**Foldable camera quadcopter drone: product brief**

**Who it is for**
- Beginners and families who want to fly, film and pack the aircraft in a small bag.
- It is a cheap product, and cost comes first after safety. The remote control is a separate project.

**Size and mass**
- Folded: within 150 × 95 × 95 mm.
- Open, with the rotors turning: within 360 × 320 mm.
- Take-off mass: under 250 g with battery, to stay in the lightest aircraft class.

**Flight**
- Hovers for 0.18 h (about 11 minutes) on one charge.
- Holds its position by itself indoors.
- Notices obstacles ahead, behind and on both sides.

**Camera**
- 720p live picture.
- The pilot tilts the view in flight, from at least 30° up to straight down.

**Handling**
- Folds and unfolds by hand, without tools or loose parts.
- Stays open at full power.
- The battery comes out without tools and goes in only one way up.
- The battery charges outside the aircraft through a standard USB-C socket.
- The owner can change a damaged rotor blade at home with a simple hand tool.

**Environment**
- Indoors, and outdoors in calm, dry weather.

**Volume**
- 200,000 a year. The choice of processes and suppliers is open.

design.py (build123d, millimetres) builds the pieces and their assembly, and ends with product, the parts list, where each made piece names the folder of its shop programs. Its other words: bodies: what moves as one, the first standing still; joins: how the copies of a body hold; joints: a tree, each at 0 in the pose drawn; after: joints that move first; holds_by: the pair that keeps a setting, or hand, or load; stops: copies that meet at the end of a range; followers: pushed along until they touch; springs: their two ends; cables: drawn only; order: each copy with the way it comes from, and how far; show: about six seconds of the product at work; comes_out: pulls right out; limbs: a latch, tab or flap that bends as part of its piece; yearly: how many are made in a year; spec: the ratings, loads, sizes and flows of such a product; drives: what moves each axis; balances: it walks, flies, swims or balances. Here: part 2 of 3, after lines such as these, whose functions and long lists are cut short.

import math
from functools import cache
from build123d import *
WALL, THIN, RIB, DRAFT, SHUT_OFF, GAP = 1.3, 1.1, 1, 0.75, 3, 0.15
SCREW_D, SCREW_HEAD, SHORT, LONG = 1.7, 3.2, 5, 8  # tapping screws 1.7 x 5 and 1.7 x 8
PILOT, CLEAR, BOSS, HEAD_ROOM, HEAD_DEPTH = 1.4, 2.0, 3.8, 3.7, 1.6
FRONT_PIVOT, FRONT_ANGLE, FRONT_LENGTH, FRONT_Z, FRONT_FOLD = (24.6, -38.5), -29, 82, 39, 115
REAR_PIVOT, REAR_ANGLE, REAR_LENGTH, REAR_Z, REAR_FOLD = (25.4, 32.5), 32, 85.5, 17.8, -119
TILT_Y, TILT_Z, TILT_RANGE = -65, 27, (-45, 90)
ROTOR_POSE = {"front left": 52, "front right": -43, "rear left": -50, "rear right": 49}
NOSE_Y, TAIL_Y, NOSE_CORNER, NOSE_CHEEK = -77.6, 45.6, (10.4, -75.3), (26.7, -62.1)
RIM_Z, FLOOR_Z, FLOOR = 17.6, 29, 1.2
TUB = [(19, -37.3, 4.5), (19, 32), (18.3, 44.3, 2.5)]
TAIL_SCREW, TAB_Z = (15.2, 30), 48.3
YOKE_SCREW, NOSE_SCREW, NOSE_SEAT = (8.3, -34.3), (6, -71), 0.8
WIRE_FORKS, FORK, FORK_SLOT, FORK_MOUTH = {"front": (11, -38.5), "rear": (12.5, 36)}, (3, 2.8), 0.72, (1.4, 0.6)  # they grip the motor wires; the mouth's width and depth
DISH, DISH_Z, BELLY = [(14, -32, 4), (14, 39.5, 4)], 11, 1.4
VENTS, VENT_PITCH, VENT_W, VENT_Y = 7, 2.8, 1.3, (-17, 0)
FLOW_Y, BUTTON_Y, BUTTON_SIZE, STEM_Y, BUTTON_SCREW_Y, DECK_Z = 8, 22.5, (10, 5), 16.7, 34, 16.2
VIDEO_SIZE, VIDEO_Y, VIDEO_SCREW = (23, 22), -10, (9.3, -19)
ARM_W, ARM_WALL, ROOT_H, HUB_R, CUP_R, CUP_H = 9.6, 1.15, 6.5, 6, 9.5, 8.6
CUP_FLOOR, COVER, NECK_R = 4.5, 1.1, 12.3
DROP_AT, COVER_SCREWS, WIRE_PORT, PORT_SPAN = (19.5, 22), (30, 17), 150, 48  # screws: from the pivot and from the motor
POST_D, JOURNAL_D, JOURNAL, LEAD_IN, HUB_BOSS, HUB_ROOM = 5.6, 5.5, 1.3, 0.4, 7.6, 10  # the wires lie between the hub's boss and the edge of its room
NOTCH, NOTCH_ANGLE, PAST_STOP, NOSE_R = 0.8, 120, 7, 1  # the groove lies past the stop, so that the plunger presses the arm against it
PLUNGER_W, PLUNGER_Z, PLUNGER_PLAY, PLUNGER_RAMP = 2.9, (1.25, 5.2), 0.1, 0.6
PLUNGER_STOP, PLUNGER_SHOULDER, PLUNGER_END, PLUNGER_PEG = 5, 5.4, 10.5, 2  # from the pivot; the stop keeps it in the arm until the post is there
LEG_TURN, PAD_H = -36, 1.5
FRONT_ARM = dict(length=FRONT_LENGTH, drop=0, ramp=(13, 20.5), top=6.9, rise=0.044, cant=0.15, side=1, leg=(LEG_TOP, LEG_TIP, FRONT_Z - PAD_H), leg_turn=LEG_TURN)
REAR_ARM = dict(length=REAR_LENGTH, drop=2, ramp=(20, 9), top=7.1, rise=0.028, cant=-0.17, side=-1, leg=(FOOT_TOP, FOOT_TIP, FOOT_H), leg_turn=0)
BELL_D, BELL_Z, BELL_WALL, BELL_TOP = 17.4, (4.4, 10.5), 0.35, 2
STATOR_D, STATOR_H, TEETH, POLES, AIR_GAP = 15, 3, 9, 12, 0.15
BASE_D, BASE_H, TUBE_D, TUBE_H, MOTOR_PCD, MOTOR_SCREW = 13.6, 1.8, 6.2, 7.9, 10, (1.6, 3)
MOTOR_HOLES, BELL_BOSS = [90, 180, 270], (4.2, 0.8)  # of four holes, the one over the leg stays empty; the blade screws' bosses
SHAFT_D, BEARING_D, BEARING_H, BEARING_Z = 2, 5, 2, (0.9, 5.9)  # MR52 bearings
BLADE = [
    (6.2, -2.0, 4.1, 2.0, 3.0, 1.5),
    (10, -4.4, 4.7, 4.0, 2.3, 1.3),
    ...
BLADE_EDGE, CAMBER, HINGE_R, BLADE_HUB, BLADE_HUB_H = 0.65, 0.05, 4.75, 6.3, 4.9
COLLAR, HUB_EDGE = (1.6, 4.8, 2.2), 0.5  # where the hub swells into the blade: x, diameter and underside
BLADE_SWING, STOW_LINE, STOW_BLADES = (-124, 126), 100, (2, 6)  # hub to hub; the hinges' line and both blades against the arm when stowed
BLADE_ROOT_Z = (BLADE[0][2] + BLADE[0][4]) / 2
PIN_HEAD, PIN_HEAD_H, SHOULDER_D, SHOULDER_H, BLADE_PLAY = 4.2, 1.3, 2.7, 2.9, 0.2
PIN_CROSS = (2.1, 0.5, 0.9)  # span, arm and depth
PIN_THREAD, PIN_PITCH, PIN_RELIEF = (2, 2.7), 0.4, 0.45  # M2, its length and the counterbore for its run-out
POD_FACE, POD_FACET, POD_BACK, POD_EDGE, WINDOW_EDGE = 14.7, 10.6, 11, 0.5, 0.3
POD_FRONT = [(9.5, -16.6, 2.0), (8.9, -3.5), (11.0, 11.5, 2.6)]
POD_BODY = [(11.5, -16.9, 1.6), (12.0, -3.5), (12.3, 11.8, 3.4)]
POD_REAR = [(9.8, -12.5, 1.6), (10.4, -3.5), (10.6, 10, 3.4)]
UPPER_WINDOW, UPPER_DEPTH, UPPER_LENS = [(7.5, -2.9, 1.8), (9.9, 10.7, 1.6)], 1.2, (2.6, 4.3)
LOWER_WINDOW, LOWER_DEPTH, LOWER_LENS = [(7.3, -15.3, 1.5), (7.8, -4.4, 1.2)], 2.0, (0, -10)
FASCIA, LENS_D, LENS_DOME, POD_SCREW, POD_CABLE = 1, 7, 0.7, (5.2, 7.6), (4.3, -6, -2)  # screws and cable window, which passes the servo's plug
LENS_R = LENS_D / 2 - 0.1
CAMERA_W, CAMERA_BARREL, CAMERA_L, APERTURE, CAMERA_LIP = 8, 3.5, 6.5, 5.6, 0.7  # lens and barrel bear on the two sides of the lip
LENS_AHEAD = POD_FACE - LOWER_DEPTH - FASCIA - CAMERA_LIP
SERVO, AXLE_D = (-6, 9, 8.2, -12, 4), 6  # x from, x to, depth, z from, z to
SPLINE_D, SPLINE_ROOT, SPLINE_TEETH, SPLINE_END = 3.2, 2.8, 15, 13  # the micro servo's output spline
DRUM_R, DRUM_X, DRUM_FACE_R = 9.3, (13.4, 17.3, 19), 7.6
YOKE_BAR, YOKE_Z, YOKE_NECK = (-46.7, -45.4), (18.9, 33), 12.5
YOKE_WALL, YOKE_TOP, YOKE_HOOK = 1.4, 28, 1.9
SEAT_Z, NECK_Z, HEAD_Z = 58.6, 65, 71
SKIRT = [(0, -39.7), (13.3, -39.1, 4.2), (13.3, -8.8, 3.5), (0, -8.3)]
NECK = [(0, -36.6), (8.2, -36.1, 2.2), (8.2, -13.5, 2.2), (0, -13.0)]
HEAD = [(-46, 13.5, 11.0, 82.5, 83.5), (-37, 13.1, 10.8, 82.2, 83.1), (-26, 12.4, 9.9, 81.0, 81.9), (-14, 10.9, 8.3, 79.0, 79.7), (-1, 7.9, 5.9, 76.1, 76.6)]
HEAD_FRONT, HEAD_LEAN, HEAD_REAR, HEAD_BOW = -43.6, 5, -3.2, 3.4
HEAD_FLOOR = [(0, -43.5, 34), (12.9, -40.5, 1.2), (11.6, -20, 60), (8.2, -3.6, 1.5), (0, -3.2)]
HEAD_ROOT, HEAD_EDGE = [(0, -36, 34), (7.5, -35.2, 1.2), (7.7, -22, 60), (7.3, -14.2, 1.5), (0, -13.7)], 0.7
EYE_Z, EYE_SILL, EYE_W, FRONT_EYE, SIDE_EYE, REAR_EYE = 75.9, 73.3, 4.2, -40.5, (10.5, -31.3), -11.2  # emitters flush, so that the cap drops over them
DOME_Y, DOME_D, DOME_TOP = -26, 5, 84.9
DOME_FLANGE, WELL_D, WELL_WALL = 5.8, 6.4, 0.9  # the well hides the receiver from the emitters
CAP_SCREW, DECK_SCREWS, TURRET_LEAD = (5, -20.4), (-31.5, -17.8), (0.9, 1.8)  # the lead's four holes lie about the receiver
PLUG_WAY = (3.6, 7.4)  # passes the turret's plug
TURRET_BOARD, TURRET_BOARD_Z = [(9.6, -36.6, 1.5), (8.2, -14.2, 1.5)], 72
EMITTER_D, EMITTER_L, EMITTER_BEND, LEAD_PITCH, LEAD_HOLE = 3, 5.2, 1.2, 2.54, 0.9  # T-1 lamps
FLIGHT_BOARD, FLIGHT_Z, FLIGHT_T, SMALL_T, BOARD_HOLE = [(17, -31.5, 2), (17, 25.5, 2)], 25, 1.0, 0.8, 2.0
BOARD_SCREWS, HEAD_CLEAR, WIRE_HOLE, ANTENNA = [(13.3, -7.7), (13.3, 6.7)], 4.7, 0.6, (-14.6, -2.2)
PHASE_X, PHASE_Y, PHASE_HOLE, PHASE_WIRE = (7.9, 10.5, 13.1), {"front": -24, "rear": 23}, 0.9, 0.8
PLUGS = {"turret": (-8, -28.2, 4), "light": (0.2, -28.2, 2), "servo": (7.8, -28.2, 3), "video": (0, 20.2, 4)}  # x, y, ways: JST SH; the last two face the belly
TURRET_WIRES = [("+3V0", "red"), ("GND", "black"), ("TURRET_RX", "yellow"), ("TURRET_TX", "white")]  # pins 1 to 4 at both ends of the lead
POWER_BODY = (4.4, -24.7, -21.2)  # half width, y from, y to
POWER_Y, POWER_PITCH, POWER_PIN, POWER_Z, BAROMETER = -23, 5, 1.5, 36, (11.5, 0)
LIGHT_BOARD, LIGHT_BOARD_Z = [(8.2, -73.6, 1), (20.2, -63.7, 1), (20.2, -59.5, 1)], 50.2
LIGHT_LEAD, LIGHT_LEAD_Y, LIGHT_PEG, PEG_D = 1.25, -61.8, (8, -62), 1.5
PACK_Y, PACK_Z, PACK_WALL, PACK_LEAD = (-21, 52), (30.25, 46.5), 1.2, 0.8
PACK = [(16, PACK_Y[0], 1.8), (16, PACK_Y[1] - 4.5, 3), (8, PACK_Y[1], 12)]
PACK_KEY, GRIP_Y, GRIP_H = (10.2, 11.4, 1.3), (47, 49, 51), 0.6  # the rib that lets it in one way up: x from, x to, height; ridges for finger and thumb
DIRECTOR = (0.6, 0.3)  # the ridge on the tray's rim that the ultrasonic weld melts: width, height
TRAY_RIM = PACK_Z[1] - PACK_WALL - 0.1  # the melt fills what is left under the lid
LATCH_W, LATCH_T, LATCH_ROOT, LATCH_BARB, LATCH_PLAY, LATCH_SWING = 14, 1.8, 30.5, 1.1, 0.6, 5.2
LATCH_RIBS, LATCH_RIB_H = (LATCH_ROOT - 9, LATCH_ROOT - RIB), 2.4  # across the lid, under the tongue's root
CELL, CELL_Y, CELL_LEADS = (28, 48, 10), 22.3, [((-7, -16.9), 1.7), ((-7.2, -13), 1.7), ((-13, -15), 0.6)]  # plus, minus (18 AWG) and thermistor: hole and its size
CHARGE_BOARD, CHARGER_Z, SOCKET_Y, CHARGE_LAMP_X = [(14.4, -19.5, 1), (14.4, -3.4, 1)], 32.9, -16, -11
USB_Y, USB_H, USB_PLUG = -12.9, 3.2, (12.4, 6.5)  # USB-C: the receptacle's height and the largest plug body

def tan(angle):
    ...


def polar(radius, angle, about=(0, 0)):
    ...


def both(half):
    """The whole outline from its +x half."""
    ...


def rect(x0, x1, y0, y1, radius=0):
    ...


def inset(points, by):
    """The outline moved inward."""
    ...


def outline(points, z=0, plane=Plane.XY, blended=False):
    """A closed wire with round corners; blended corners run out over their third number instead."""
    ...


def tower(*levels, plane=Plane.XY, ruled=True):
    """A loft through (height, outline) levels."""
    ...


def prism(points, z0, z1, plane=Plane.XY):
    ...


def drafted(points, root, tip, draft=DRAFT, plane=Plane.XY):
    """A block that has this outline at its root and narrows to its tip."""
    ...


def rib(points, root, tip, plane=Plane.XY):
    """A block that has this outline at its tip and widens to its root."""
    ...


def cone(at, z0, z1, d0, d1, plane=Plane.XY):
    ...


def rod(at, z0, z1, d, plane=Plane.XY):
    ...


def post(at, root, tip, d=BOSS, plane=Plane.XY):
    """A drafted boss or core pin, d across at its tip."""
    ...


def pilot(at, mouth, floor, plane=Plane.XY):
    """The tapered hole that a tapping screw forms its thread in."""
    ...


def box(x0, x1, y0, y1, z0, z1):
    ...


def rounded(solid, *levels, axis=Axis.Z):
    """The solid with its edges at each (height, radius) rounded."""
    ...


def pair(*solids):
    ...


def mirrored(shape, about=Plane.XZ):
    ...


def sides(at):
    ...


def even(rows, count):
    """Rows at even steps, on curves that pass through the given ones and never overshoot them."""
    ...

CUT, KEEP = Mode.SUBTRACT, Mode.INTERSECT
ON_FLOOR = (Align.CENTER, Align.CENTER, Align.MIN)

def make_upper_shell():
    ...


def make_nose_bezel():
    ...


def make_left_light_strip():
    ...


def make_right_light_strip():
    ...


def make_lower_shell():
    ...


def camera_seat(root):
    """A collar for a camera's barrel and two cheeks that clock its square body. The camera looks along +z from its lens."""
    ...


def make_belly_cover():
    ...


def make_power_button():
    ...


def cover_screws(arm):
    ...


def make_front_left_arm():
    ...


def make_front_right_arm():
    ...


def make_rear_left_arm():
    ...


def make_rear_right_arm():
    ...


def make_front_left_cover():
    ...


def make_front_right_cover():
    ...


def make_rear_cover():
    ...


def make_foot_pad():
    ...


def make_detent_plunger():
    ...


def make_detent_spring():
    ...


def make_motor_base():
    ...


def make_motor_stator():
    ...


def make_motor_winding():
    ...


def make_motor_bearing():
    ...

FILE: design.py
def make_motor_bell():
    under, seat = BELL_Z[1] - BELL_TOP, BELL_Z[1] + BELL_BOSS[1]
    with BuildPart() as part:
        add(rod((0, 0), *BELL_Z, BELL_D))
        fillet(part.edges().sort_by(Axis.Z)[-1], 0.5)
        add(rod((0, 0), BELL_Z[0], under, BELL_D - 2 * BELL_WALL), mode=CUT)
        add([rod((0, 0), TUBE_H + 0.05, under, SHAFT_D + 0.8), *pair(rod((HINGE_R, 0), under, seat, BELL_BOSS[0]))])
        window = prism([(2.7, 0, 1.2), (7.4, -3.1, 1.3), (7.4, 3.1, 1.3)], under - 1, BELL_Z[1])
        add([window.rotate(Axis.Z, turn) for turn in (60, 120, 240, 300)], mode=CUT)
        add([rod((0, 0), 0, BELL_Z[1], SHAFT_D), *pair(rod((HINGE_R, 0), under, seat, PIN_THREAD[0]))], mode=CUT)
        add(pair(rod((HINGE_R, 0), seat - PIN_RELIEF, seat, PIN_THREAD[0] + 0.1)), mode=CUT)
    return part.part


def make_motor_magnets():
    with BuildPart() as part:
        with BuildSketch(Plane.XY.offset(BELL_Z[0])):
            Circle(BELL_D / 2 - BELL_WALL)
            Circle(STATOR_D / 2 + AIR_GAP, mode=CUT)
            with PolarLocations(STATOR_D / 2 + AIR_GAP, POLES):
                Rectangle(0.9, 0.6, mode=CUT)
        extrude(amount=STATOR_H + 0.2)
    return part.part


def make_motor_shaft():
    with BuildPart() as part:
        add(rod((0, 0), 0.1, BELL_Z[1], SHAFT_D))
        chamfer(part.edges().filter_by(GeomType.CIRCLE), 0.15)
        add(rod((0, 0), BEARING_Z[0] - 0.4, BEARING_Z[0] - 0.05, SHAFT_D + 1.2))  # its clip
    return part.part


# Blades lie along +x from their hinge, on the bell's top. A turns clockwise.

def blade_sections(count=16):
    """Each section's x, its leading edge, camber point and trailing edge in y and z, and its thickness."""
    for radius, y0, z0, y1, z1, thick in even(BLADE, count):
        yield radius - HINGE_R, (y0, z0), (0.56 * y0 + 0.44 * y1, 0.56 * z0 + 0.44 * z1 + 2 * CAMBER * (y1 - y0)), (y1, z1), thick


@cache
def make_blade_a():
    with BuildPart() as part:
        sections = []
        for x, lead, middle, trail, thick in blade_sections():
            top, under = ([(x, y, z + side * t) for (y, z), t in ((lead, BLADE_EDGE / 2), (middle, thick - BLADE_EDGE / 2), (trail, BLADE_EDGE / 2))] for side in (1, -1))
            sections.append(Wire([Edge.make_bezier(*top), Edge.make_line(top[2], under[2]), Edge.make_bezier(*reversed(under)), Edge.make_line(under[0], top[0])]))
        add(Solid.make_loft(sections))
        add(rod((0, 0), BLADE_HUB_H, BLADE_HUB_H + 2, BLADE_HUB), mode=CUT)
        for x, d, low in ((0, BLADE_HUB, 0), COLLAR):
            with BuildSketch(Plane.XZ.shift_origin((x, 0, 0))) as half:
                Polygon((0, low), (d / 2 - (BLADE_ROOT_Z - low) * tan(DRAFT), low), (d / 2, BLADE_ROOT_Z), (d / 2 - 0.02, BLADE_HUB_H), (0, BLADE_HUB_H), align=None)
                fillet(half.vertices().group_by(Axis.Y)[-1].sort_by(Axis.X)[-1], HUB_EDGE)
            revolve(axis=Axis((x, 0, 0), (0, 0, 1)))
        add([rod((0, 0), 0, BLADE_HUB_H, SHOULDER_D + BLADE_PLAY), rod((0, 0), BELL_BOSS[1] + SHOULDER_H - BLADE_PLAY, BLADE_HUB_H + 1, PIN_HEAD + 0.35)], mode=CUT)
        add(rod((0, 0), 0, BELL_BOSS[1] + GAP, BELL_BOSS[0] + 0.35), mode=CUT)
    return part.part


def make_blade_b():
    return mirrored(make_blade_a())


def cross(span, arm):
    return [p for turn in range(0, 360, 90) for p in ((Vector(span / 2, -arm / 2), Vector(span / 2, arm / 2), Vector(arm / 2, arm / 2))[k].rotate(Axis.Z, turn) for k in range(3))]


def blade_screw_blank():
    """The shoulder screw's profile in r and z, before its thread is rolled."""
    top, (thread, length) = SHOULDER_H + PIN_HEAD_H, PIN_THREAD
    blank, shoulder, head = (thread - 0.65 * PIN_PITCH) / 2, SHOULDER_D / 2, PIN_HEAD / 2
    return [(0, -length), (blank - 0.1, -length), (blank, 0.15 - length), (blank, 0), (shoulder - 0.1, 0), (shoulder, 0.15), (shoulder, SHOULDER_H), (head, SHOULDER_H), (head, top - 0.2), (head - 0.2, top), (0, top)]


def make_blade_screw():
    with BuildPart() as part:
        with BuildSketch(Plane.XZ):
            Polygon(*blade_screw_blank(), align=None)
        revolve(axis=Axis.Z)
        add(rod((0, 0), 0.15 - PIN_THREAD[1], -PIN_PITCH, PIN_THREAD[0]))
        with BuildSketch(Plane.XY.offset(SHOULDER_H + PIN_HEAD_H)):
            Polygon(*cross(*PIN_CROSS[:2]), align=None)
        extrude(amount=-PIN_CROSS[2], mode=CUT)
    return part.part


# Camera pod, about the tilt axis. Heights on AHEAD count forward from it.

AHEAD = Plane.XZ


def pod_body(deep=0):
    front, body, rear = (inset(both(half), deep) for half in (POD_FRONT, POD_BODY, POD_REAR))
    block = tower((deep - POD_BACK, rear), (-5.5, inset(body, 0.15)), (0, body), (POD_FACET - deep / 3, inset(body, 0.2)), (POD_FACE - deep, front), plane=AHEAD)
    return block if deep else rounded(block, (-POD_FACE, POD_EDGE), axis=Axis.Y)


def pod_windows(grow=0):
    """The two recesses in the face, down to the floors that the fascias are glued on."""
    return [tower((POD_FACE - depth - FASCIA - grow, inset(both(half), 0.75 - grow)), (POD_FACE - depth, inset(both(half), 0.7 - grow)), (POD_FACE + 0.3, inset(both(half), -0.1 - grow)), plane=AHEAD)
            for half, depth in ((UPPER_WINDOW, UPPER_DEPTH), (LOWER_WINDOW, LOWER_DEPTH))]


def pod_half(way):
    """A half of the pod with its bearings and the ribs that hold the servo: way is 1 for the front, -1 for the back."""
    x0, x1, depth, z0, z1 = SERVO
    (x, z), root, boss = POD_SCREW, way * POD_FACE, BOSS / 2 if way > 0 else HEAD_ROOM / 2 + THIN
    with BuildPart() as ribs:
        add(pair(rib(rect(x - THIN / 2, x + THIN / 2, -20, z), root, 0, AHEAD), rib(rect(x, 15, -5.6, -5.6 + THIN), root, 0, AHEAD)))
        add(rib(rect(x0 - 0.05, x1 + 0.05, z0 - 0.05, z1 + 0.05), -way, way * (depth / 2 + 0.05), AHEAD), mode=CUT)
        add(pair(rib(rect(x - boss, x + boss, z - boss, 20, boss - 0.2), root, 0, AHEAD)))
        add(pod_windows(THIN) if way > 0 else [])
        add(pod_body(THIN / 2), mode=KEEP)
    with BuildPart() as part:
        add(pod_body())
        add(pair(cone((0, 0), 11.3, DRUM_X[0] - 0.25, AXLE_D + 5, AXLE_D + 2.2, Plane.YZ)))
        add(pod_body(THIN), mode=CUT)
        add(ribs.part)
        add(pair(rod((0, 0), 10, 15, AXLE_D + 0.25, Plane.YZ)), mode=CUT)
        split(bisect_by=AHEAD, keep=Keep.TOP if way > 0 else Keep.BOTTOM)
    return part.part


def make_pod_front():
    with BuildPart() as part:
        add([pod_half(1), camera_seat(0).moved(AHEAD.location * Pos(*LOWER_LENS, LENS_AHEAD))])
        add(pod_windows(), mode=CUT)
        fillet([edge for wire in part.faces().sort_by(Axis.Y)[0].inner_wires() for edge in wire.edges()], WINDOW_EDGE)
        add([rod(LOWER_LENS, LENS_AHEAD - CAMERA_BARREL, LENS_AHEAD, LENS_D + 0.1, AHEAD), rod(LOWER_LENS, LENS_AHEAD, POD_FACE, APERTURE, AHEAD)], mode=CUT)
        add([pilot(at, 0, POD_FACET, AHEAD) for at in sides(POD_SCREW)], mode=CUT)
    return part.part


def make_pod_back():
    with BuildPart() as part:
        add(pod_half(-1))
        add([hole for at in sides(POD_SCREW) for hole in (post(at, -POD_BACK - 1, -THIN, HEAD_ROOM - 0.1, AHEAD), rod(at, -2, 0, CLEAR, AHEAD))], mode=CUT)
        add(prism(rect(-POD_CABLE[0], POD_CABLE[0], POD_CABLE[1], POD_CABLE[2], 0.8), -POD_BACK - 1, 1.5 - POD_BACK, AHEAD), mode=CUT)
    return part.part


def fascia(window, depth, lens):
    face = POD_FACE - depth
    with BuildPart() as part:
        add(prism(inset(both(window), 0.85), face - FASCIA, face, AHEAD))
        add([rod(lens, face - FASCIA, face, LENS_D, AHEAD), cone(lens, face - 0.3, face, LENS_D, LENS_D + 0.6, AHEAD)], mode=CUT)
    return part.part


def make_upper_fascia():
    return fascia(UPPER_WINDOW, UPPER_DEPTH, UPPER_LENS)


def make_lower_fascia():
    return fascia(LOWER_WINDOW, LOWER_DEPTH, LOWER_LENS)


def make_lens():
    """A domed window, hollowed to the same radius so that it has no power of its own."""
    edge, clear = FASCIA + 0.1, LENS_R - 0.5
    hollow = LENS_DOME * (clear / LENS_R) ** 2
    with BuildPart() as part:
        with BuildSketch(Plane.XZ):
            with BuildLine():
                Line((0, edge + LENS_DOME), (0, hollow))
                TangentArc((0, hollow), (clear, 0), tangent=(1, 0))
                Polyline((clear, 0), (LENS_R, 0), (LENS_R, edge))
                TangentArc((0, edge + LENS_DOME), (LENS_R, edge), tangent=(1, 0))
            make_face()
        revolve(axis=Axis.Z)
    return part.part


def make_camera():
    """A ribbon camera with an M7 lens barrel, looking along +z from its lens."""
    with BuildPart() as part:
        add([rod((0, 0), -CAMERA_BARREL, 0, LENS_D), box(-CAMERA_W / 2, CAMERA_W / 2, -CAMERA_W / 2, CAMERA_W / 2, -CAMERA_L, -CAMERA_BARREL)])
        add(cone((0, 0), -0.6, 0, 2, 5), mode=CUT)
    return part.part


def make_servo_case():
    x0, x1, depth, z0, z1 = SERVO
    with BuildPart() as part:
        add(prism(rect(-depth / 2, depth / 2, z0, z1, 0.5), x0, x1, Plane.YZ))
        add(rod((0, 0), x1, x1 + 1.2, 5.6, Plane.YZ))
        add(rod((0, 0), x1 - 3, x1 + 2, SPLINE_D + 0.1, Plane.YZ), mode=CUT)
    return part.part


def spline_shaft(x0, x1, grow=0):
    """The servo's toothed output; the drum has the same teeth, as a horn does."""
    pitch = 360 / SPLINE_TEETH
    return prism([polar((d + grow) / 2, (k + share) * pitch) for k in range(SPLINE_TEETH) for d, share in ((SPLINE_D, -0.1), (SPLINE_D, 0.1), (SPLINE_ROOT, 0.4), (SPLINE_ROOT, 0.6))], x0, x1, Plane.YZ)


def make_servo_output():
    with BuildPart() as part:
        add([rod((0, 0), SERVO[1] - 2.95, SERVO[1] + 1.3, SPLINE_D, Plane.YZ), spline_shaft(SERVO[1] + 1.3, SPLINE_END)])
    return part.part


def drum_key(grow=0):
    return rect(-AXLE_D / 2 - 0.2 - grow, AXLE_D / 2 + 0.2 + grow, -AXLE_D / 2 - 0.6 - grow, AXLE_D / 2 + 0.6 + grow, 1.5 + grow)


def make_drum():
    inner, rim, face = DRUM_X
    with BuildPart() as part:
        with BuildSketch(Plane.XY):
            spigot = DRUM_R - THIN - 0.1
            Polygon((face, 0), (face, DRUM_FACE_R), (rim + 0.2, DRUM_R - 0.1), (rim, DRUM_R - 0.1), (rim, spigot), (rim - 1.5, spigot), (rim - 1.8, spigot - 0.25),
                    (rim - 1.8, spigot - 1), (face - 1.2, spigot - 1.1), (face - 1.2, 0), align=None)
        revolve(axis=Axis.X)
        add([rib(drum_key(), face - 1, inner, Plane.YZ), rod((0, 0), 10.9, inner, AXLE_D, Plane.YZ), cone((0, 0), 10.6, 10.9, AXLE_D - 0.6, AXLE_D, Plane.YZ)])
        add([spline_shaft(10, SPLINE_END + 0.5, -0.06), cone((0, 0), 10.6, 11, SPLINE_D + 0.4, SPLINE_ROOT - 0.2, Plane.YZ), post((0, 0), 10, face - 1.5, SPLINE_ROOT - 0.5, Plane.YZ)], mode=CUT)
    return part.part


def yoke_cheek():
    """A ring round the tilt axis and the arm behind it."""
    inner, rim, _ = DRUM_X
    arm = [(TILT_Y, YOKE_Z[0] + 0.2), (YOKE_BAR[0] - 1.4, YOKE_Z[0] - 0.2), (YOKE_BAR[0] - 1.4, TILT_Z), (YOKE_BAR[0] - 3.4, YOKE_Z[1]), (TILT_Y, YOKE_Z[1] - 0.6)]
    return [cone((TILT_Y, TILT_Z), inner - 0.3, rim, 2 * DRUM_R + 0.1, 2 * DRUM_R - 0.1, Plane.YZ), drafted(arm, inner - 0.3, inner + 3.4, 2, Plane.YZ)]


def fork_gap():
    return drafted(rect(0.15 - DRUM_X[0], DRUM_X[0] - 0.15, -120, -40), RIM_Z - 1, RIM_Z + 40, -0.6)


def make_yoke():
    inner, rim, _ = DRUM_X
    hook_y = TUB[0][1] + WALL + GAP
    with BuildPart() as part:
        add(pair(*yoke_cheek()))
        add(fork_gap(), mode=CUT)
        bar = [(inner - 0.6, YOKE_BAR[0]), (inner - 0.2, YOKE_BAR[0] - 3), (inner + 3.1, YOKE_BAR[0] - 3), (inner + 3.1, YOKE_BAR[0] - 0.8), (YOKE_NECK, TUB[0][1] - 1.2)]
        hook = [(YOKE_NECK, hook_y), (YOKE_NECK + YOKE_HOOK, hook_y), (YOKE_NECK + YOKE_HOOK, hook_y + 1.8)]  # behind the shell's front wall
        add(drafted(both(bar + hook), RIM_Z, YOKE_TOP))
        add(rib(rect(YOKE_WALL - YOKE_NECK, YOKE_NECK - YOKE_WALL, YOKE_BAR[1] + 0.6, hook_y + 3), YOKE_Z[1], YOKE_Z[0]), mode=CUT)
        add(prism(rect(-YOKE_NECK, YOKE_NECK, hook_y - 2, YOKE_SCREW[1] + 2.5, 1), RIM_Z, YOKE_Z[0]))
        add(pair(rod(YOKE_SCREW, RIM_Z, YOKE_Z[0], CLEAR)), mode=CUT)
        add(pair(post((TILT_Y, TILT_Z), rim + 1, inner + WALL, 2 * (DRUM_R - THIN) - 0.1, Plane.YZ)), mode=CUT)
        add(pair(prism(drum_key(0.1), inner - 1, rim, Plane.YZ).moved(Pos(0, TILT_Y, TILT_Z))), mode=CUT)
    return part.part


# Obstacle turret

def turret_stem(deep=0):
    skirt, neck = inset(both(SKIRT), deep), inset(both(NECK), deep)
    return tower((SEAT_Z - deep, inset(skirt, -0.03)), (SEAT_Z + 1.2 - deep / 2, skirt), (NECK_Z - deep / 2, neck), (HEAD_Z - max(deep, 0.5), inset(neck, 0.15)))


def make_turret_base():
    floor = both(HEAD_FLOOR)
    with BuildPart() as part:
        add(turret_stem())
        add(tower((HEAD_Z - 2.6, both(HEAD_ROOT)), (HEAD_Z - 1.1, floor), (HEAD_Z, floor)))
        add(turret_stem(1.2), mode=CUT)

        # lip, board seats and screw bosses
        add([post((0, y), HEAD_Z - 0.5, SEAT_Z) for y in DECK_SCREWS])
        add(pair(rod(CAP_SCREW, HEAD_Z - 0.5, TURRET_BOARD_Z, 4.2)))
        add(prism(inset(floor, 1.45), HEAD_Z - 0.5, HEAD_Z + 0.7) - prism(inset(floor, 2.45), HEAD_Z - 1, HEAD_Z + 1))
        add([*(pilot((0, y), SEAT_Z, SEAT_Z + 8) for y in DECK_SCREWS), *pair(rod(CAP_SCREW, HEAD_Z - 2, HEAD_Z + 2, CLEAR))], mode=CUT)
        (w, length), y = PLUG_WAY, sum(DECK_SCREWS) / 2
        add(prism(rect(-w / 2, w / 2, y - length / 2, y + length / 2, 0.8), HEAD_Z - 2, HEAD_Z + 1), mode=CUT)
    return part.part


def turret_head(deep=0):
    with BuildPart() as part:
        sections = []
        for y, low, high, edge, crown in even(HEAD, 8):
            foot = low + (low - high) * 2 / (edge - HEAD_Z)
            points = inset(both([(foot, HEAD_Z - 2), (high, edge), (0, crown)]), deep)
            sections.append(outline([(x, z, blend) for (x, z, _), blend in zip(points, (0, 1.5 - deep / 2, 3.4, 1.5 - deep / 2, 0))], -y, Plane.XZ, blended=True))
        add(Solid.make_loft(sections))
        ends = lambda front, rear: inset(both([(0, front, 34), (16, front + HEAD_BOW), (16, rear)]), deep)
        add(tower((HEAD_Z - 0.5, ends(HEAD_FRONT, HEAD_REAR)), (HEAD_Z + 13, ends(HEAD_FRONT + HEAD_LEAN + 0.6, HEAD_REAR - 1.4))), mode=KEEP)
        if not deep:
            brow = [face for face in part.faces() if face.normal_at().Y < -0.7]
            fillet([edge for face in brow for edge in face.edges() if sum(edge in other.edges() for other in brow) == 1 and edge.center().Z > HEAD_Z], HEAD_EDGE)

        # the recesses that the emitters look out of
        front = lambda half, y: inset(both([(half + 3, -48), (half, y + 1.1), (0, y - 0.5, 25)]), -deep)
        add(tower((EYE_SILL - deep, front(7.3, FRONT_EYE + 0.7)), (HEAD_Z + 13, front(8.1, FRONT_EYE + 1.2))), mode=CUT)
        y = SIDE_EYE[1]
        shield = inset([(y - 2.4, EYE_SILL, 2), (y + 2.4, EYE_SILL, 2), (y + 5, HEAD_Z + 12), (y - 5, HEAD_Z + 12)], -deep)
        add(pair(prism(shield, SIDE_EYE[0] + 0.2 - deep, 16, Plane.YZ).rotate(Axis((SIDE_EYE[0], 0, EYE_Z), (0, 1, 0)), -2)), mode=CUT)
        add(drafted(inset(both([(2.9, REAR_EYE, 1.6), (4.4, 0)]), -deep), EYE_SILL - deep, HEAD_Z + 13, -2), mode=CUT)
    return part.part


EYES = [(0, FRONT_EYE, -90), (SIDE_EYE[0], SIDE_EYE[1], 0), (-SIDE_EYE[0], SIDE_EYE[1], 180), (0, REAR_EYE, 90)]  # x, y, the way it looks


def eye_slots(grow=0):
    """Arches for the emitters, open below so that the cap drops over them."""
    half = EYE_W / 2 + grow
    arch = prism([(-half - 0.2, HEAD_Z - 1), (half + 0.2, HEAD_Z - 1), (half, EYE_Z + half, half - 0.1), (-half, EYE_Z + half, half - 0.1)], -3, 2, Plane.YZ)
    arch &= prism([(-3, HEAD_Z - 2), (0.75 + grow, HEAD_Z - 2), (0.25 + grow, EYE_Z + 4), (-3, EYE_Z + 4)], -5, 5, Plane.XZ)
    return [arch.solid().moved(Pos(x, y) * Rot(0, 0, turn)) for x, y, turn in EYES]


def make_turret_cap():
    board_top = TURRET_BOARD_Z + SMALL_T
    with BuildPart() as part:
        add(turret_head())
        add([turret_head(THIN), box(-20, 20, -50, 0, HEAD_Z - 5, HEAD_Z), *eye_slots()], mode=CUT)
        well = post((0, DOME_Y), DOME_TOP, board_top + 0.05, WELL_D + 2 * WELL_WALL) - cone((0, DOME_Y), board_top, DOME_TOP, WELL_D, WELL_D - 2 * (DOME_TOP - board_top) * tan(0.6))
        add((well & turret_head(THIN / 2)).solid())  # its carbon-black plastic stops infrared
        add(rod((0, DOME_Y), EYE_Z, DOME_TOP, DOME_D + 0.3), mode=CUT)
        add(pair((post(CAP_SCREW, DOME_TOP, board_top) & turret_head(THIN / 2)).solid()))
        add(pair(pilot(CAP_SCREW, board_top, HEAD_Z - 1.2 + LONG + 0.6)), mode=CUT)
    return part.part


def make_emitter():
    """A 3 mm lamp that looks along +x from its tip, with its leads bent down."""
    bend = -EMITTER_L - EMITTER_BEND
    with BuildPart() as part:
        add(rod((0, 0), 1 - EMITTER_L, -EMITTER_D / 2, EMITTER_D, Plane.YZ))
        with Locations((-EMITTER_D / 2, 0, 0)):
            Sphere(EMITTER_D / 2, rotation=(0, 90, 0))
        add(rod((0, 0), -EMITTER_L, 1 - EMITTER_L, EMITTER_D + 0.8, Plane.YZ))
        for y in (-LEAD_PITCH / 2, LEAD_PITCH / 2):
            add([box(bend, 0.1 - EMITTER_L, y - 0.25, y + 0.25, -0.25, 0.25), box(bend - 0.25, bend + 0.25, y - 0.25, y + 0.25, TURRET_BOARD_Z - 0.5 - EYE_Z, 0.25)])
    return part.part


def make_receiver():
    low = DOME_TOP - 7.5
    with BuildPart() as part:
        add([rod((0, 0), low, DOME_TOP - DOME_D / 2, DOME_D), rod((0, 0), low, low + 1, DOME_FLANGE)])
        with Locations((0, 0, DOME_TOP - DOME_D / 2)):
            Sphere(DOME_D / 2)
        add([box(x - 0.25, x + 0.25, -0.25, 0.25, TURRET_BOARD_Z - 0.5, low) for x in (-LEAD_PITCH, 0, LEAD_PITCH)])
    return part.part


# Boards, plugs and battery

def emitter_holes():
    return [polar(side * LEAD_PITCH / 2, turn + 90, polar(-EMITTER_L - EMITTER_BEND, turn, (x, y))) for x, y, turn in EYES for side in (-1, 1)]


def turret_lead_holes():
    return [(a * TURRET_LEAD[0], DOME_Y + b * TURRET_LEAD[1]) for a, b in ((1, 1), (1, -1), (-1, -1), (-1, 1))]


def bare_board(half, thickness, holes):
    with BuildPart() as part:
        extrude(Face(outline(both(half))), amount=thickness, dir=(0, 0, 1))
        add([rod(at, 0, thickness, d) for at, d in holes], mode=CUT)
    return part.part


def make_flight_board():
    """It lies parts down, so its x is the aircraft's -x."""
    phases = [(at, PHASE_HOLE) for x in PHASE_X for y in PHASE_Y.values() for at in sides((x, y))]
    pins = [(at, POWER_PIN + 0.3) for at in sides((POWER_PITCH / 2, POWER_Y))]
    return bare_board(FLIGHT_BOARD, FLIGHT_T, [*((at, BOARD_HOLE) for screw in BOARD_SCREWS for at in sides(screw)), *phases, *pins, ((-ANTENNA[0], ANTENNA[1]), WIRE_HOLE)])


def make_turret_board():
    leads = [*emitter_holes(), *((x, DOME_Y) for x in (-LEAD_PITCH, 0, LEAD_PITCH))]
    return bare_board(TURRET_BOARD, SMALL_T, [*((at, BOARD_HOLE) for at in sides(CAP_SCREW)), *((at, LEAD_HOLE) for at in leads), *((at, WIRE_HOLE) for at in turret_lead_holes())])


def make_light_board():
    return bare_board(LIGHT_BOARD, SMALL_T, [*((at, BOARD_HOLE) for at in sides(NOSE_SCREW)), *((at, PEG_D + 0.2) for at in sides(LIGHT_PEG)), *((at, LEAD_HOLE) for at in sides((LIGHT_LEAD, LIGHT_LEAD_Y)))])

def sh_plug(ways):
    """A JST SH top-entry socket with its keyed plug in it."""
    half = ways / 2 + 1
    with BuildPart() as part:
        add([box(-half, half, -1.45, 1.45, 0, 4.25), box(-half + 0.5, half - 0.5, -1.4, 1.4, 4.25, 6.3), box(-half, half, -1.4, 1.4, 5.4, 6.3)])
    return part.part


def make_turret_plug():
    return sh_plug(PLUGS["turret"][2])


def make_light_plug():
    return sh_plug(PLUGS["light"][2])


def make_servo_plug():
    return sh_plug(PLUGS["servo"][2])


def make_video_plug():
    return sh_plug(PLUGS["video"][2])


def make_battery_plug():
    """A right-angle blade connector that stands on the flight board's back."""
    with BuildPart() as part:
        add(box(-POWER_BODY[0], *POWER_BODY, FLIGHT_Z, POWER_Z + 3))
        add(pair(rod((POWER_PITCH / 2, POWER_Y), FLIGHT_Z - FLIGHT_T - 0.8, FLIGHT_Z, POWER_PIN)))
        add(pair(box(POWER_PITCH / 2 - 0.3, POWER_PITCH / 2 + 0.3, POWER_Y, PACK_Y[0] + 6, POWER_Z - 1.5, POWER_Z + 1.5)))
    return part.part


def make_barometer_foam():
    with BuildPart() as part:
        Box(5, 5, 3, align=ON_FLOOR)
    return part.part


def make_video_module():
    w, h = (size / 2 for size in VIDEO_SIZE)
    with BuildPart() as part:
        add(prism(rect(-w, w, VIDEO_Y - h, VIDEO_Y + h, 1), DECK_Z, DECK_Z + 1))
        add(box(-7, 7, VIDEO_Y - 5, VIDEO_Y + 8, DECK_Z - 2, DECK_Z))  # shield
        add([box(-5, 5, VIDEO_Y + way * (h - 2) - 1.5, VIDEO_Y + way * (h - 2) + 1.5, DECK_Z + 1, DECK_Z + 2.2) for way in (-1, 1)])  # ribbon sockets
        add(pair(rod(VIDEO_SCREW, DECK_Z, DECK_Z + 1, CLEAR)), mode=CUT)
    return part.part


def front_ports(grow=0):
    """Slots for the battery plug's blades, and the charge light's hole."""
    span = -PACK_Y[0] - PACK_WALL - 0.5, 1 - PACK_Y[0]
    slots = [rect(x - 0.6, x + 0.6, POWER_Z - 1.8, POWER_Z + 1.8) for x in (-POWER_PITCH / 2, POWER_PITCH / 2)]
    return [*(prism(inset(slot, -grow), *span, Plane.XZ) for slot in slots), rod((CHARGE_LAMP_X, CHARGER_Z + SMALL_T + 0.4), *span, 1.5 + 2 * grow, Plane.XZ)]


def usb_port(grow=0):
    z, (w, h) = CHARGER_Z + SMALL_T + USB_H / 2, USB_PLUG
    return prism(inset(rect(USB_Y - w / 2, USB_Y + w / 2, z - h / 2, z + h / 2, 2), -grow), PACK[0][0] - PACK_WALL - 0.5, PACK[0][0] + 1, Plane.YZ)


def latch_notch(grow=0):
    rim = PACK_Z[1] - PACK_WALL
    return rib(inset(rect(-LATCH_W / 2 - 0.5, LATCH_W / 2 + 0.5, PACK_Y[1] - 4, PACK_Y[1] + 1), -grow), rim + 1, rim - 2.9 - grow)


def pack_body(deep=0):
    return drafted(inset(both(PACK), deep), PACK_Z[1] - PACK_WALL + deep, PACK_Z[0] + deep, 0.6)


def pack_lead(z, way):
    """The chamfer on the pack's nose, at its top (way 1) or bottom (-1)."""
    front = PACK_Y[0]
    return prism([(front + 1.5 * PACK_LEAD, z), (front - 0.3, z), (front - 0.3, z - way * (PACK_LEAD + 0.2))], -20, 20, Plane.YZ)


def grip(y, z, height, half):
    """A ridge across the pack's tail."""
    return drafted(rect(-half, half, y - 0.4, y + 0.4), z + height, z, -8)


def make_battery_tray():
    """As moulded: the ridge on its rim stands into the lid by what the weld melts."""
    floor, (width, height) = PACK_Z[0] + PACK_WALL, DIRECTOR
    flank = lambda way: tower((TRAY_RIM, inset(both(PACK), (PACK_WALL - way * width) / 2)), (TRAY_RIM + height, inset(both(PACK), PACK_WALL / 2 - way * 0.03)))
    with BuildPart() as part:
        add(pack_body())
        add([pack_body(PACK_WALL), pack_lead(PACK_Z[0], -1), box(-20, 20, PACK_Y[0] - 1, PACK_Y[1] + 1, TRAY_RIM, PACK_Z[1])], mode=CUT)
        add(flank(1) - flank(-1))
        add([grip(y, PACK_Z[0], -GRIP_H * (2 if y == GRIP_Y[-1] else 1), LATCH_W / 2) for y in GRIP_Y])
        add(pair(box(9.5, 10.5, PACK_Y[0] + 1, CHARGE_BOARD[1][1], floor - 0.5, CHARGER_Z)))
        add(box(-11, 11, CELL_Y - CELL[1] / 2 - 1.4, CELL_Y - CELL[1] / 2 - 0.4, floor - 0.5, floor + 2.5))
        add([*front_ports(), usb_port(), latch_notch()], mode=CUT)
    return part.part


def make_battery_lid():
    rim, top, catch = PACK_Z[1] - PACK_WALL, PACK_Z[1], TAIL_Y - WALL - LATCH_PLAY
    with BuildPart() as part:
        add(prism(both(PACK), rim, top))
        add(prism(inset(both(PACK), PACK_WALL + 0.1), rim - 1.2, rim) - prism(inset(both(PACK), PACK_WALL + 1.3), rim - 2, rim))
        add(box(-LATCH_W / 2 - 1, LATCH_W / 2 + 1, LATCH_ROOT, PACK_Y[1] + 1, rim - 2, rim), mode=CUT)
        add(box(-LATCH_W / 2, LATCH_W / 2, LATCH_ROOT - RIB, PACK_Y[1], top - LATCH_T, rim))
        span = PACK[0][0] - PACK_WALL - 0.3
        add([rib(rect(-span, span, y, y + RIB), rim, rim - LATCH_RIB_H) for y in LATCH_RIBS])
        add(pair(*(rib(rect(x - RIB, x, LATCH_RIBS[0] + RIB / 2, LATCH_RIBS[1] + RIB / 2), rim, rim - LATCH_RIB_H) for x in (LATCH_W / 2 - 0.5, 2.5))))
        add(pack_lead(top, 1), mode=CUT)
        add(rib(rect(*PACK_KEY[:2], PACK_Y[0] + 1.6 * PACK_LEAD, TAIL_Y), top, top + PACK_KEY[2]))
        with BuildSketch(Plane.XY.offset(rim)):  # vents over the charger
            with Locations((-8, USB_Y)), GridLocations(VENT_PITCH, 0, 4, 1):
                SlotOverall(9, VENT_W, rotation=90)
        extrude(amount=PACK_WALL, mode=CUT)
        add(pair(box(LATCH_W / 2, LATCH_W / 2 + 1, LATCH_ROOT, PACK_Y[1] + 1, rim - 1, top + 1)), mode=CUT)
        add(prism([(catch - 3, top), (catch, top), (catch, top + LATCH_BARB), (catch - 0.6, top + LATCH_BARB)], -3, 3, Plane.YZ))
        add([grip(y, top, GRIP_H * (k + 1), LATCH_W / 2 - 0.5) for k, y in enumerate(GRIP_Y)])
    return part.part


def make_cell():
    with BuildPart() as part:
        Box(*CELL, align=ON_FLOOR)
        fillet(part.edges().filter_by(Axis.Y), 2)
    return part.part


def make_charge_board():
    return bare_board(CHARGE_BOARD, SMALL_T, [*CELL_LEADS, *((at, POWER_PIN + 0.3) for at in sides((POWER_PITCH / 2, SOCKET_Y)))])


def make_battery_socket():
    front, top = CHARGE_BOARD[0][1], CHARGER_Z + SMALL_T
    with BuildPart() as part:
        add(box(-4.4, 4.4, front, front + 6, top, POWER_Z + 2.8))
        add(pair(rod((POWER_PITCH / 2, SOCKET_Y), CHARGER_Z - 0.5, top, POWER_PIN)))
        add(pair(box(POWER_PITCH / 2 - 0.32, POWER_PITCH / 2 + 0.32, front, front + 5, POWER_Z - 1.7, POWER_Z + 1.7)), mode=CUT)
    return part.part


# Standard screws, from the face that bears on the work

def pan_screw(d, length, point, head):
    with BuildPart() as part:
        with BuildSketch(Plane.XZ):
            Polygon((0, -length), (point[0] / 2, -length), (d / 2, point[1] - length), (d / 2, 0), (SCREW_HEAD / 2, 0), (SCREW_HEAD / 2, 0.7), (1.05, head), (0, head), align=None)
        revolve(axis=Axis.Z)
        with BuildSketch(Plane.XY.offset(head)):
            Polygon(*cross(1.7, 0.4), align=None)
        extrude(amount=-0.7, mode=CUT)
    return part.part


def make_short_screw():
    return pan_screw(SCREW_D, SHORT, (0.3, 1.36), 1.4)


def make_long_screw():
    return pan_screw(SCREW_D, LONG, (0.3, 1.36), 1.4)


def make_motor_screw():
    return pan_screw(*MOTOR_SCREW, (1.2, 0.19), 1.3)


# Where the limbs stand

class Limb:
    """One of the four arms, with its motor and blades."""

    def __init__(self, number, name, hand):
        front, self.left = name.startswith("front"), 1 if name.endswith("left") else -1
        self.number, self.name, self.hand, self.end, self.arm = number, name, hand, name.split()[0], FRONT_ARM if front else REAR_ARM
        (x, y), angle, z, fold = (FRONT_PIVOT, FRONT_ANGLE, FRONT_Z, FRONT_FOLD) if front else (REAR_PIVOT, REAR_ANGLE, REAR_Z, REAR_FOLD)
        self.angle, self.fold, self.sense = 90 + self.left * (angle - 90), self.left * fold, 1 if hand == "A" else -1
        self.place = Pos(self.left * x, y, z) * Rot(0, 0, self.angle)
        self.motor = self.place * Pos(self.arm["length"], 0, CUP_FLOOR - self.arm["drop"]) * Rot(0, 0, self.left * self.arm["leg_turn"])
        self.rotor = Pos(self.motor.position) * Rot(0, 0, ROTOR_POSE[name])
        self.blades = [self.rotor * Rot(0, 0, turn) * Pos(HINGE_R, 0, BELL_Z[1]) for turn in (0, 180)]
        self.copy = f"{name.capitalize()} arm-1"
        self.cover = f"{name.capitalize()} cover-1" if front else f"Rear cover-{number - 2}"

    def point(self, s, t, z):
        return list((self.place * Pos(s, self.left * t, z)).position)

    def own(self, piece, each=1):
        return [f"{piece}-{(self.number - 1) * each + k + 1}" for k in range(each)]

    def blade(self, k):
        return f"Blade {self.hand}-{(self.number > 2) * 2 + k + 1}"


LIMBS = [Limb(1, "front left", "A"), Limb(2, "front right", "B"), Limb(3, "rear left", "B"), Limb(4, "rear right", "A")]
UP = Rot(180, 0, 0)  # a screw that is driven upward
POD = Pos(0, TILT_Y, TILT_Z)


def plug_place(name):
    x, y, _ = PLUGS[name]
    under = FLIGHT_Z - FLIGHT_T
    return {"video": Pos(x, y, under - 1.45) * Rot(-90, 0, 0), "servo": Pos(x, y, under) * Rot(0, 180, 0)}.get(name, Pos(x, y, FLIGHT_Z))


if __name__ == "__main__":
    short, long, motor_screw, blade_screw = make_short_screw(), make_long_screw(), make_motor_screw(), make_blade_screw()
    plunger, spring, pad, rear_cover = make_detent_plunger(), make_detent_spring(), make_foot_pad(), make_rear_cover()
    drum, emitter, camera, lens = make_drum(), make_emitter(), make_camera(), make_lens()
    base, stator, winding, bearing = make_motor_base(), make_motor_stator(), make_motor_winding(), make_motor_bearing()
    bell, magnets, shaft, blade = make_motor_bell(), make_motor_magnets(), make_motor_shaft(), {"A": make_blade_a(), "B": make_blade_b()}
    assembly = Compound(children=[
        Pos() * make_lower_shell(),  # Lower shell-1
        Pos() * make_upper_shell(),  # Upper shell-1
        Pos() * make_nose_bezel(),  # Nose bezel-1
        Pos() * make_left_light_strip(),  # Left light strip-1
        Pos() * make_right_light_strip(),  # Right light strip-1
        Pos() * make_belly_cover(),  # Belly cover-1
        Pos() * make_power_button(),  # Power button-1
        LIMBS[0].place * make_front_left_arm(),  # Front left arm-1
        LIMBS[1].place * make_front_right_arm(),  # Front right arm-1
        LIMBS[2].place * make_rear_left_arm(),  # Rear left arm-1
        LIMBS[3].place * make_rear_right_arm(),  # Rear right arm-1
        LIMBS[0].place * make_front_left_cover(),  # Front left cover-1
        LIMBS[1].place * make_front_right_cover(),  # Front right cover-1
        *[limb.place * rear_cover for limb in LIMBS[2:]],  # Rear cover
        *[limb.place * Pos(FRONT_LENGTH, 0, -FRONT_Z) * Rot(0, 0, limb.left * LEG_TURN) * pad for limb in LIMBS[:2]],  # Foot pad
        *[limb.place * plunger for limb in LIMBS],  # Detent plunger
        *[limb.place * Pos(PLUNGER_END, 0, sum(PLUNGER_Z) / 2) * Rot(0, 90, 0) * spring for limb in LIMBS],  # Detent spring
        *[limb.motor * base for limb in LIMBS],  # Motor base
        *[limb.motor * stator for limb in LIMBS],  # Motor stator
        *[limb.motor * winding for limb in LIMBS],  # Motor winding
        *[limb.motor * Pos(0, 0, z) * bearing for limb in LIMBS for z in BEARING_Z],  # Motor bearing
        *[limb.rotor * bell for limb in LIMBS],  # Motor bell
        *[limb.rotor * magnets for limb in LIMBS],  # Motor magnets
        *[limb.rotor * shaft for limb in LIMBS],  # Motor shaft
        *[limb.motor * Pos(*polar(MOTOR_PCD / 2, turn), -1.2) * UP * motor_screw for limb in LIMBS for turn in MOTOR_HOLES],  # Motor screw with nylon patch
        *[place * blade["A"] for limb in LIMBS if limb.hand == "A" for place in limb.blades],  # Blade A
        *[place * blade["B"] for limb in LIMBS if limb.hand == "B" for place in limb.blades],  # Blade B
        *[place * Pos(0, 0, BELL_BOSS[1]) * blade_screw for limb in LIMBS for place in limb.blades],  # Blade screw with thread lock
        *[limb.place * Pos(*at, HEAD_DEPTH - limb.arm["drop"]) * UP * short for limb in LIMBS for at in cover_screws(limb.arm)],  # Cover screw
        *[limb.place * Pos(0, 0, JOURNAL - 1.2) * UP * long for limb in LIMBS],  # Pivot screw
        Pos() * make_yoke(),  # Yoke-1
        *[POD * Rot(0, 0, turn) * drum for turn in (0, 180)],  # Drum
        POD * make_pod_front(),  # Pod front-1
        POD * make_pod_back(),  # Pod back-1
        POD * make_upper_fascia(),  # Upper fascia-1
        POD * make_lower_fascia(),  # Lower fascia-1
        *[POD * Pos(x, depth + FASCIA - POD_FACE, z) * Rot(90, 0, 0) * lens for (x, z), depth in ((UPPER_LENS, UPPER_DEPTH), (LOWER_LENS, LOWER_DEPTH))],  # Lens
        POD * Pos(LOWER_LENS[0], -LENS_AHEAD, LOWER_LENS[1]) * Rot(90, 0, 0) * camera,  # Front camera-1
        POD * make_servo_case(),  # Servo case-1
        POD * make_servo_output(),  # Servo output-1
        *[POD * Pos(x, THIN, z) * Rot(-90, 0, 0) * short for x, z in sides(POD_SCREW)],  # Pod screw
        Pos() * make_turret_base(),  # Turret base-1
        Pos() * make_turret_cap(),  # Turret cap-1
        Pos(0, 0, TURRET_BOARD_Z) * make_turret_board(),  # Turret board-1
        *[Pos(x, y, EYE_Z) * Rot(0, 0, turn) * emitter for x, y, turn in EYES],  # Infrared emitter
        Pos(0, DOME_Y) * make_receiver(),  # Infrared receiver-1
        *[Pos(*at, HEAD_Z - 1.2) * UP * long for at in sides(CAP_SCREW)],  # Cap screw
        *[Pos(0, y, SEAT_Z - WALL) * UP * short for y in DECK_SCREWS],  # Turret screw
        Pos(0, 0, LIGHT_BOARD_Z) * make_light_board(),  # Light board-1
        *[Pos(*at, LIGHT_BOARD_Z - NOSE_SEAT) * UP * short for at in sides(NOSE_SCREW)],  # Nose screw
        *[Pos(*at, TAB_Z) * UP * short for at in sides(TAIL_SCREW)],  # Tail screw
        *[Pos(*at, RIM_Z - BELLY) * UP * long for at in sides(YOKE_SCREW)],  # Belly screw
        Pos(0, 0, FLIGHT_Z) * Rot(0, 180, 0) * make_flight_board(),  # Flight board-1
        *[Pos(*at, FLIGHT_Z - FLIGHT_T) * UP * short for screw in BOARD_SCREWS for at in sides(screw)],  # Board screw
        Pos() * make_battery_plug(),  # Battery plug-1
        plug_place("turret") * make_turret_plug(),  # Turret plug-1
        plug_place("light") * make_light_plug(),  # Light plug-1
        plug_place("servo") * make_servo_plug(),  # Servo plug-1
        plug_place("video") * make_video_plug(),  # Video plug-1
        Pos(*BAROMETER, FLIGHT_Z - FLIGHT_T) * UP * make_barometer_foam(),  # Barometer foam-1
        Pos() * make_video_module(),  # Video module-1
        Pos(0, FLOW_Y, DISH_Z + 1.2) * UP * camera,  # Flow camera-1
        *[Pos(*at, DECK_Z + 1) * short for at in (*sides(VIDEO_SCREW), (0, BUTTON_SCREW_Y))],  # Deck screw
        Pos() * make_battery_tray(),  # Battery tray-1
        Pos() * make_battery_lid(),  # Battery lid-1
        Pos(0, CELL_Y, PACK_Z[0] + PACK_WALL) * make_cell(),  # Cell-1
        Pos(0, 0, CHARGER_Z) * make_charge_board(),  # Charge board-1
        Pos() * make_battery_socket(),  # Battery socket-1
    ])


def copies(piece, count):
    return [f"{piece}-{k + 1}" for k in range(count)]


def made(name, material="ABS", finish="#313234 plastic", **more):
    return name, {"folder": name.lower().replace(" ", "_"), "material": material, "finish": finish, **more}


def bought(name, sold_as, material, finish, grams, **more):
    return name, {"bought": sold_as, "material": material, "finish": finish, "grams": grams, **more}


def tapped(d, pitch, places, z0, z1):
    return [{"male": False, "d": d, "pitch": pitch, "from": [*at, z0], "to": [*at, z1]} for at in places]


def put(what, way, travel=40):
    return {"put": what, "from": way, "travel": travel}


def cable(d, finish, *runs):
    """A cable through runs of (body, points); it leaves each point toward the next."""
    stations = [(body, Vector(*p)) for body, points in runs for p in points]
    ways = [(b - a).normalized() for (_, a), (_, b) in zip(stations, stations[1:])]
    ways = [ways[0], *((a + b).normalized() for a, b in zip(ways, ways[1:])), ways[-1]]
    return {"d": d, "finish": finish, "through": [[body, [round(v, 2) for v in p], [round(v, 3) for v in way]] for (body, p), way in zip(stations, ways)]}


def phase_wire(limb, k):
    length, side, low, z = limb.arm["length"], limb.arm["side"], -limb.arm["drop"], 3.15 + 0.85 * k
    lane, t, x = side * 3.1, side * (k - 1) * 1.1, PHASE_X[k]
    inside = [(length - 5.6, t, low + 7.5), (length - 8.2, t, low + 6.8), (length - 11.5, t / 2 + side * 1.4, low + 4.9 + 0.6 * k), (length - 15.5, side * 2.8, z + low / 2),
              *((length - s, lane, z + low / 2) for s in (18.5, 22)), *((s, lane, z) for s in (COVER_SCREWS[0] + 4, COVER_SCREWS[0] - 4, 20, 10, 6.5)),
              *((*polar(r, side * turn), z) for r, turn in ((4.5, 48), (4.38, 66), (4.38, 85), (4.38, 104), (4.45, 122), (6.3, 152)))]
    y, (fork_x, fork_y), level = PHASE_Y[limb.end], WIRE_FORKS[limb.end], limb.point(0, 0, z)[2]
    gripped = [(fork_x + ahead, fork_y, level) for ahead in (2.2, 1.5, -1.5, -2.2)]
    if limb.end == "front":
        slack = [(17.5, -34.5, level), *gripped, (6.4, -35.5, level), (5.5 + 2.6 * k, -31.5, 41 + 0.6 * k), (x, y - 0.8, 36), (x, y, 30), (x, y, FLIGHT_Z)]
    else:
        slack = [(18, 27, level), (17, 33, level), *gripped, (7.6, 33.2, level), (x - 0.4, y + 6, 19.4 - 0.4 * k), (x, y + 2.4, 18.4), (x, y, 20.8), (x, y, FLIGHT_Z - FLIGHT_T)]
    return cable(PHASE_WIRE, ("red rubber", "black rubber", "white rubber")[k], (f"{limb.name} arm", [limb.point(*p) for p in inside]), ("frame", [(limb.left * p[0], *p[1:]) for p in slack]))


def plug_top(name, out=0, pin=0):
    return tuple((plug_place(name) * Pos(pin, 0, 6.3 + out)).position)


def turret_wire(k):
    """From hole k + 1 to pin k + 1. Its loop under the hood lets the plug go in while the upper shell is held clear."""
    (x, y), pin = turret_lead_holes()[k], (len(TURRET_WIRES) - 1) / 2 - k
    loop = [(x - 1.5, y - 3.5, 52.6), (pin - 2, -38, 52), (pin - 3, -50, 52), (-7 + pin / 3, -55 - pin, 52), (-11.5 - pin, -50, 52), (-11 - pin, -38, 51), (-8.6, -30.5 + pin, 47)]
    return cable(WIRE_HOLE, f"{TURRET_WIRES[k][1]} rubber", ("frame", [*((x, y, z) for z in (TURRET_BOARD_Z, 66, 56)), *loop, plug_top("turret", 6, pin), plug_top("turret", 0, pin)]))


def pod_loop(x, out):
    """The arch that a lead makes from the pod's window over the yoke's bar to the notch in the shell; it flattens as the pod tilts."""
    return [(x, y, z) for y, z in ((-50.2, 27), (-49, 32), (-46.6, 35.4 - out), (-43, 36.6 - out), (-39.6 - out, 35.2 - out), (-38.2 - out, 31), (-38.2 - out, 25), (-37 - out / 2, 22), (-34, 21))]


def limb_joints(limb):
    name, arm, rotor = limb.name, f"{limb.name} arm", f"{limb.name} rotor"
    first = stow(limb)  # nothing locks the arms; "after" gives only the order of folding (blades, rear arms, front arms)
    if limb.end == "front":
        rear = LIMBS[limb.number + 1]
        first = {**stow(rear), f"{rear.name} fold": rear.fold, **first}
    return [
        {"name": f"{name} fold", "type": "hinge", "on": "frame", "moves": arm, "at": limb.point(0, 0, ROOT_H / 2), "axis": Z, "range": sorted((0, limb.fold)), "after": first,
         "holds_by": [*limb.own("Detent plunger"), post_of(limb)]},
        {"name": f"{name} detent", "type": "slide", "on": arm, "moves": f"{name} plunger", "at": limb.point(PLUNGER_END - 2, 0, sum(PLUNGER_Z) / 2), "axis": [*polar(1, limb.angle), 0], "range": [0, NOTCH]},
        {"name": f"{name} spin", "type": "hinge", "on": arm, "moves": rotor, "at": list((limb.motor * Pos(0, 0, BELL_Z[0])).position), "axis": Z},
        *({"name": f"{name} blade hinge {k + 1}", "type": "hinge", "on": rotor, "moves": f"{name} blade {k + 1}", "at": list((place * Pos(0, 0, BELL_BOSS[1] + SHOULDER_H / 2)).position), "axis": Z,
           "range": sorted(limb.sense * end for end in BLADE_SWING), "holds_by": "load"} for k, place in enumerate(limb.blades)),  # spinning throws the blades out
    ]


def stow(limb, turns=0, share=1):
    """The turns of a rotor and its blades that lay both back along the arm."""
    rotor = (limb.angle + limb.sense * STOW_LINE - ROTOR_POSE[limb.name]) % 360 - 180 - limb.sense * 360 * turns
    return {f"{limb.name} spin": rotor, **{f"{limb.name} blade hinge {k + 1}": share * limb.sense * (lie + 180 * k - STOW_LINE) for k, lie in enumerate(STOW_BLADES)}}


def post_of(limb):
    return "Upper shell-1" if limb.end == "front" else "Lower shell-1"


def limb_bodies(limb):
    return {
        f"{limb.name} arm": [limb.copy, limb.cover, *limb.own("Motor base"), *limb.own("Motor stator"), *limb.own("Motor winding"), *limb.own("Motor bearing", 2), *limb.own(MOTOR_SCREWS, 3),
                             *limb.own("Cover screw", 2), *limb.own("Detent spring"), *(limb.own("Foot pad") if limb.end == "front" else [])],
        f"{limb.name} plunger": limb.own("Detent plunger"),
        f"{limb.name} rotor": [*limb.own("Motor bell"), *limb.own("Motor magnets"), *limb.own("Motor shaft"), *limb.own(BLADE_SCREWS, 2)],
        **{f"{limb.name} blade {k + 1}": [limb.blade(k)] for k in range(2)},
    }


def limb_steps(limb):
    motor = [c for piece in ("base", "stator", "winding", "bell", "magnets", "shaft") for c in limb.own(f"Motor {piece}")] + limb.own("Motor bearing", 2)
    return [{"group": limb.name, "steps": [
        {"put": [limb.copy]}, put(motor, Z), put(limb.own(MOTOR_SCREWS, 3), DOWN), put(limb.own("Detent plunger"), DOWN), put(limb.own("Detent spring"), DOWN),
        put([limb.cover], DOWN), put(limb.own("Cover screw", 2), DOWN), *([put(limb.own("Foot pad"), DOWN)] if limb.end == "front" else [])]},
        put([f"@{limb.name}"], Z if limb.end == "front" else DOWN, 70)]


def rotors(turns, share=0):
    return {joint: value for limb in LIMBS for joint, value in stow(limb, turns, share).items()}


def fold(end, share):
    return {f"{limb.name} fold": share * limb.fold for limb in LIMBS if limb.end == end}


Z, DOWN, BACK, FRONT = [0, 0, 1], [0, 0, -1], [0, 1, 0], [0, -1, 0]
MOTOR = "1503 brushless outrunner motor, 4000 KV, 3.7 V 5 A, sensorless, with two MR52 ball bearings and 26 AWG FEP leads 0.8 mm across"
MOTOR_SCREWS, BLADE_SCREWS = "Motor screw with nylon patch", "Blade screw with thread lock"
SERVO_NAME = "2 g micro servo 3.7 V 0.025 N m, coreless motor, 250:1 gears, potentiometer, 3.2 mm 15-tooth spline"
CAMERA = "720p ribbon camera module with M7 lens"
VIDEO_FRONT, VIDEO_REAR = (VIDEO_Y + way * VIDEO_SIZE[1] / 2 for way in (-1, 1))
WINDOW_Z = TILT_Z + sum(POD_CABLE[1:]) / 2
CELL_FRONT, CELL_MIDDLE = CELL_Y - CELL[1] / 2, PACK_Z[0] + PACK_WALL + CELL[2] / 2

product = {
    "name": "Folding camera quadcopter drone",
    "yearly": 200000,
    "balances": True,
    "pieces": dict([
        *map(made, ("Lower shell", "Upper shell", "Nose bezel", "Belly cover", "Power button", "Front left arm", "Front right arm", "Rear left arm", "Rear right arm", "Front left cover", "Front right cover",
                    "Rear cover", "Yoke", "Drum", "Pod front", "Pod back", "Turret base", "Turret cap", "Battery tray", "Battery lid")),
        made("Left light strip", "PC", "#1e9bff plastic"), made("Right light strip", "PC", "#1e9bff plastic"),  # clear PC, in the colour that it is lit
        made("Upper fascia", finish="#232427 plastic"), made("Lower fascia", finish="#232427 plastic"), made("Lens", "acrylic", "clear"),  # the camera looks through the lower one; the upper is a dummy
        made("Blade A", "PA6", "#58595b plastic"), made("Blade B", "PA6", "#58595b plastic"),
        made("Foot pad", "TPE", "black rubber"), made("Detent plunger", "acetal (POM)", "white plastic"), made("Detent spring", "spring steel", "steel"),
        made(BLADE_SCREWS, "cold-heading steel C10C", "nickel", folder="blade_screw", threads=[{"male": True, "d": PIN_THREAD[0], "pitch": PIN_PITCH, "from": [0, 0, -PIN_PITCH], "to": [0, 0, -PIN_THREAD[1]]}]),  # locked with a drop at assembly
        made("Flight board", "FR4", "green plastic"), made("Turret board", "FR4", "black plastic"), made("Light board", "FR4", "white plastic"), made("Charge board", "FR4", "green plastic"),
        bought("Motor base", MOTOR, "aluminium 6061-T6", "aluminium", 0.8, threads=tapped(MOTOR_SCREW[0], 0.35, [polar(MOTOR_PCD / 2, turn) for turn in (0, *MOTOR_HOLES)], 0, BASE_H)),
        bought("Motor stator", MOTOR, "electrical steel M270-35A", "steel", 1.7), bought("Motor winding", MOTOR, "copper", "copper", 1.7),
        bought("Motor bearing", MOTOR, "bearing steel 100Cr6", "steel", 0.2), bought("Motor magnets", MOTOR, "NdFeB", "nickel", 0.8), bought("Motor shaft", MOTOR, "stainless steel 420", "steel", 0.3),
        bought("Motor bell", MOTOR, "steel DC01", "chrome", 3.3, threads=tapped(PIN_THREAD[0], PIN_PITCH, sides((HINGE_R, 0)), BELL_Z[1] + BELL_BOSS[1] - PIN_RELIEF, BELL_Z[1] - BELL_TOP)),
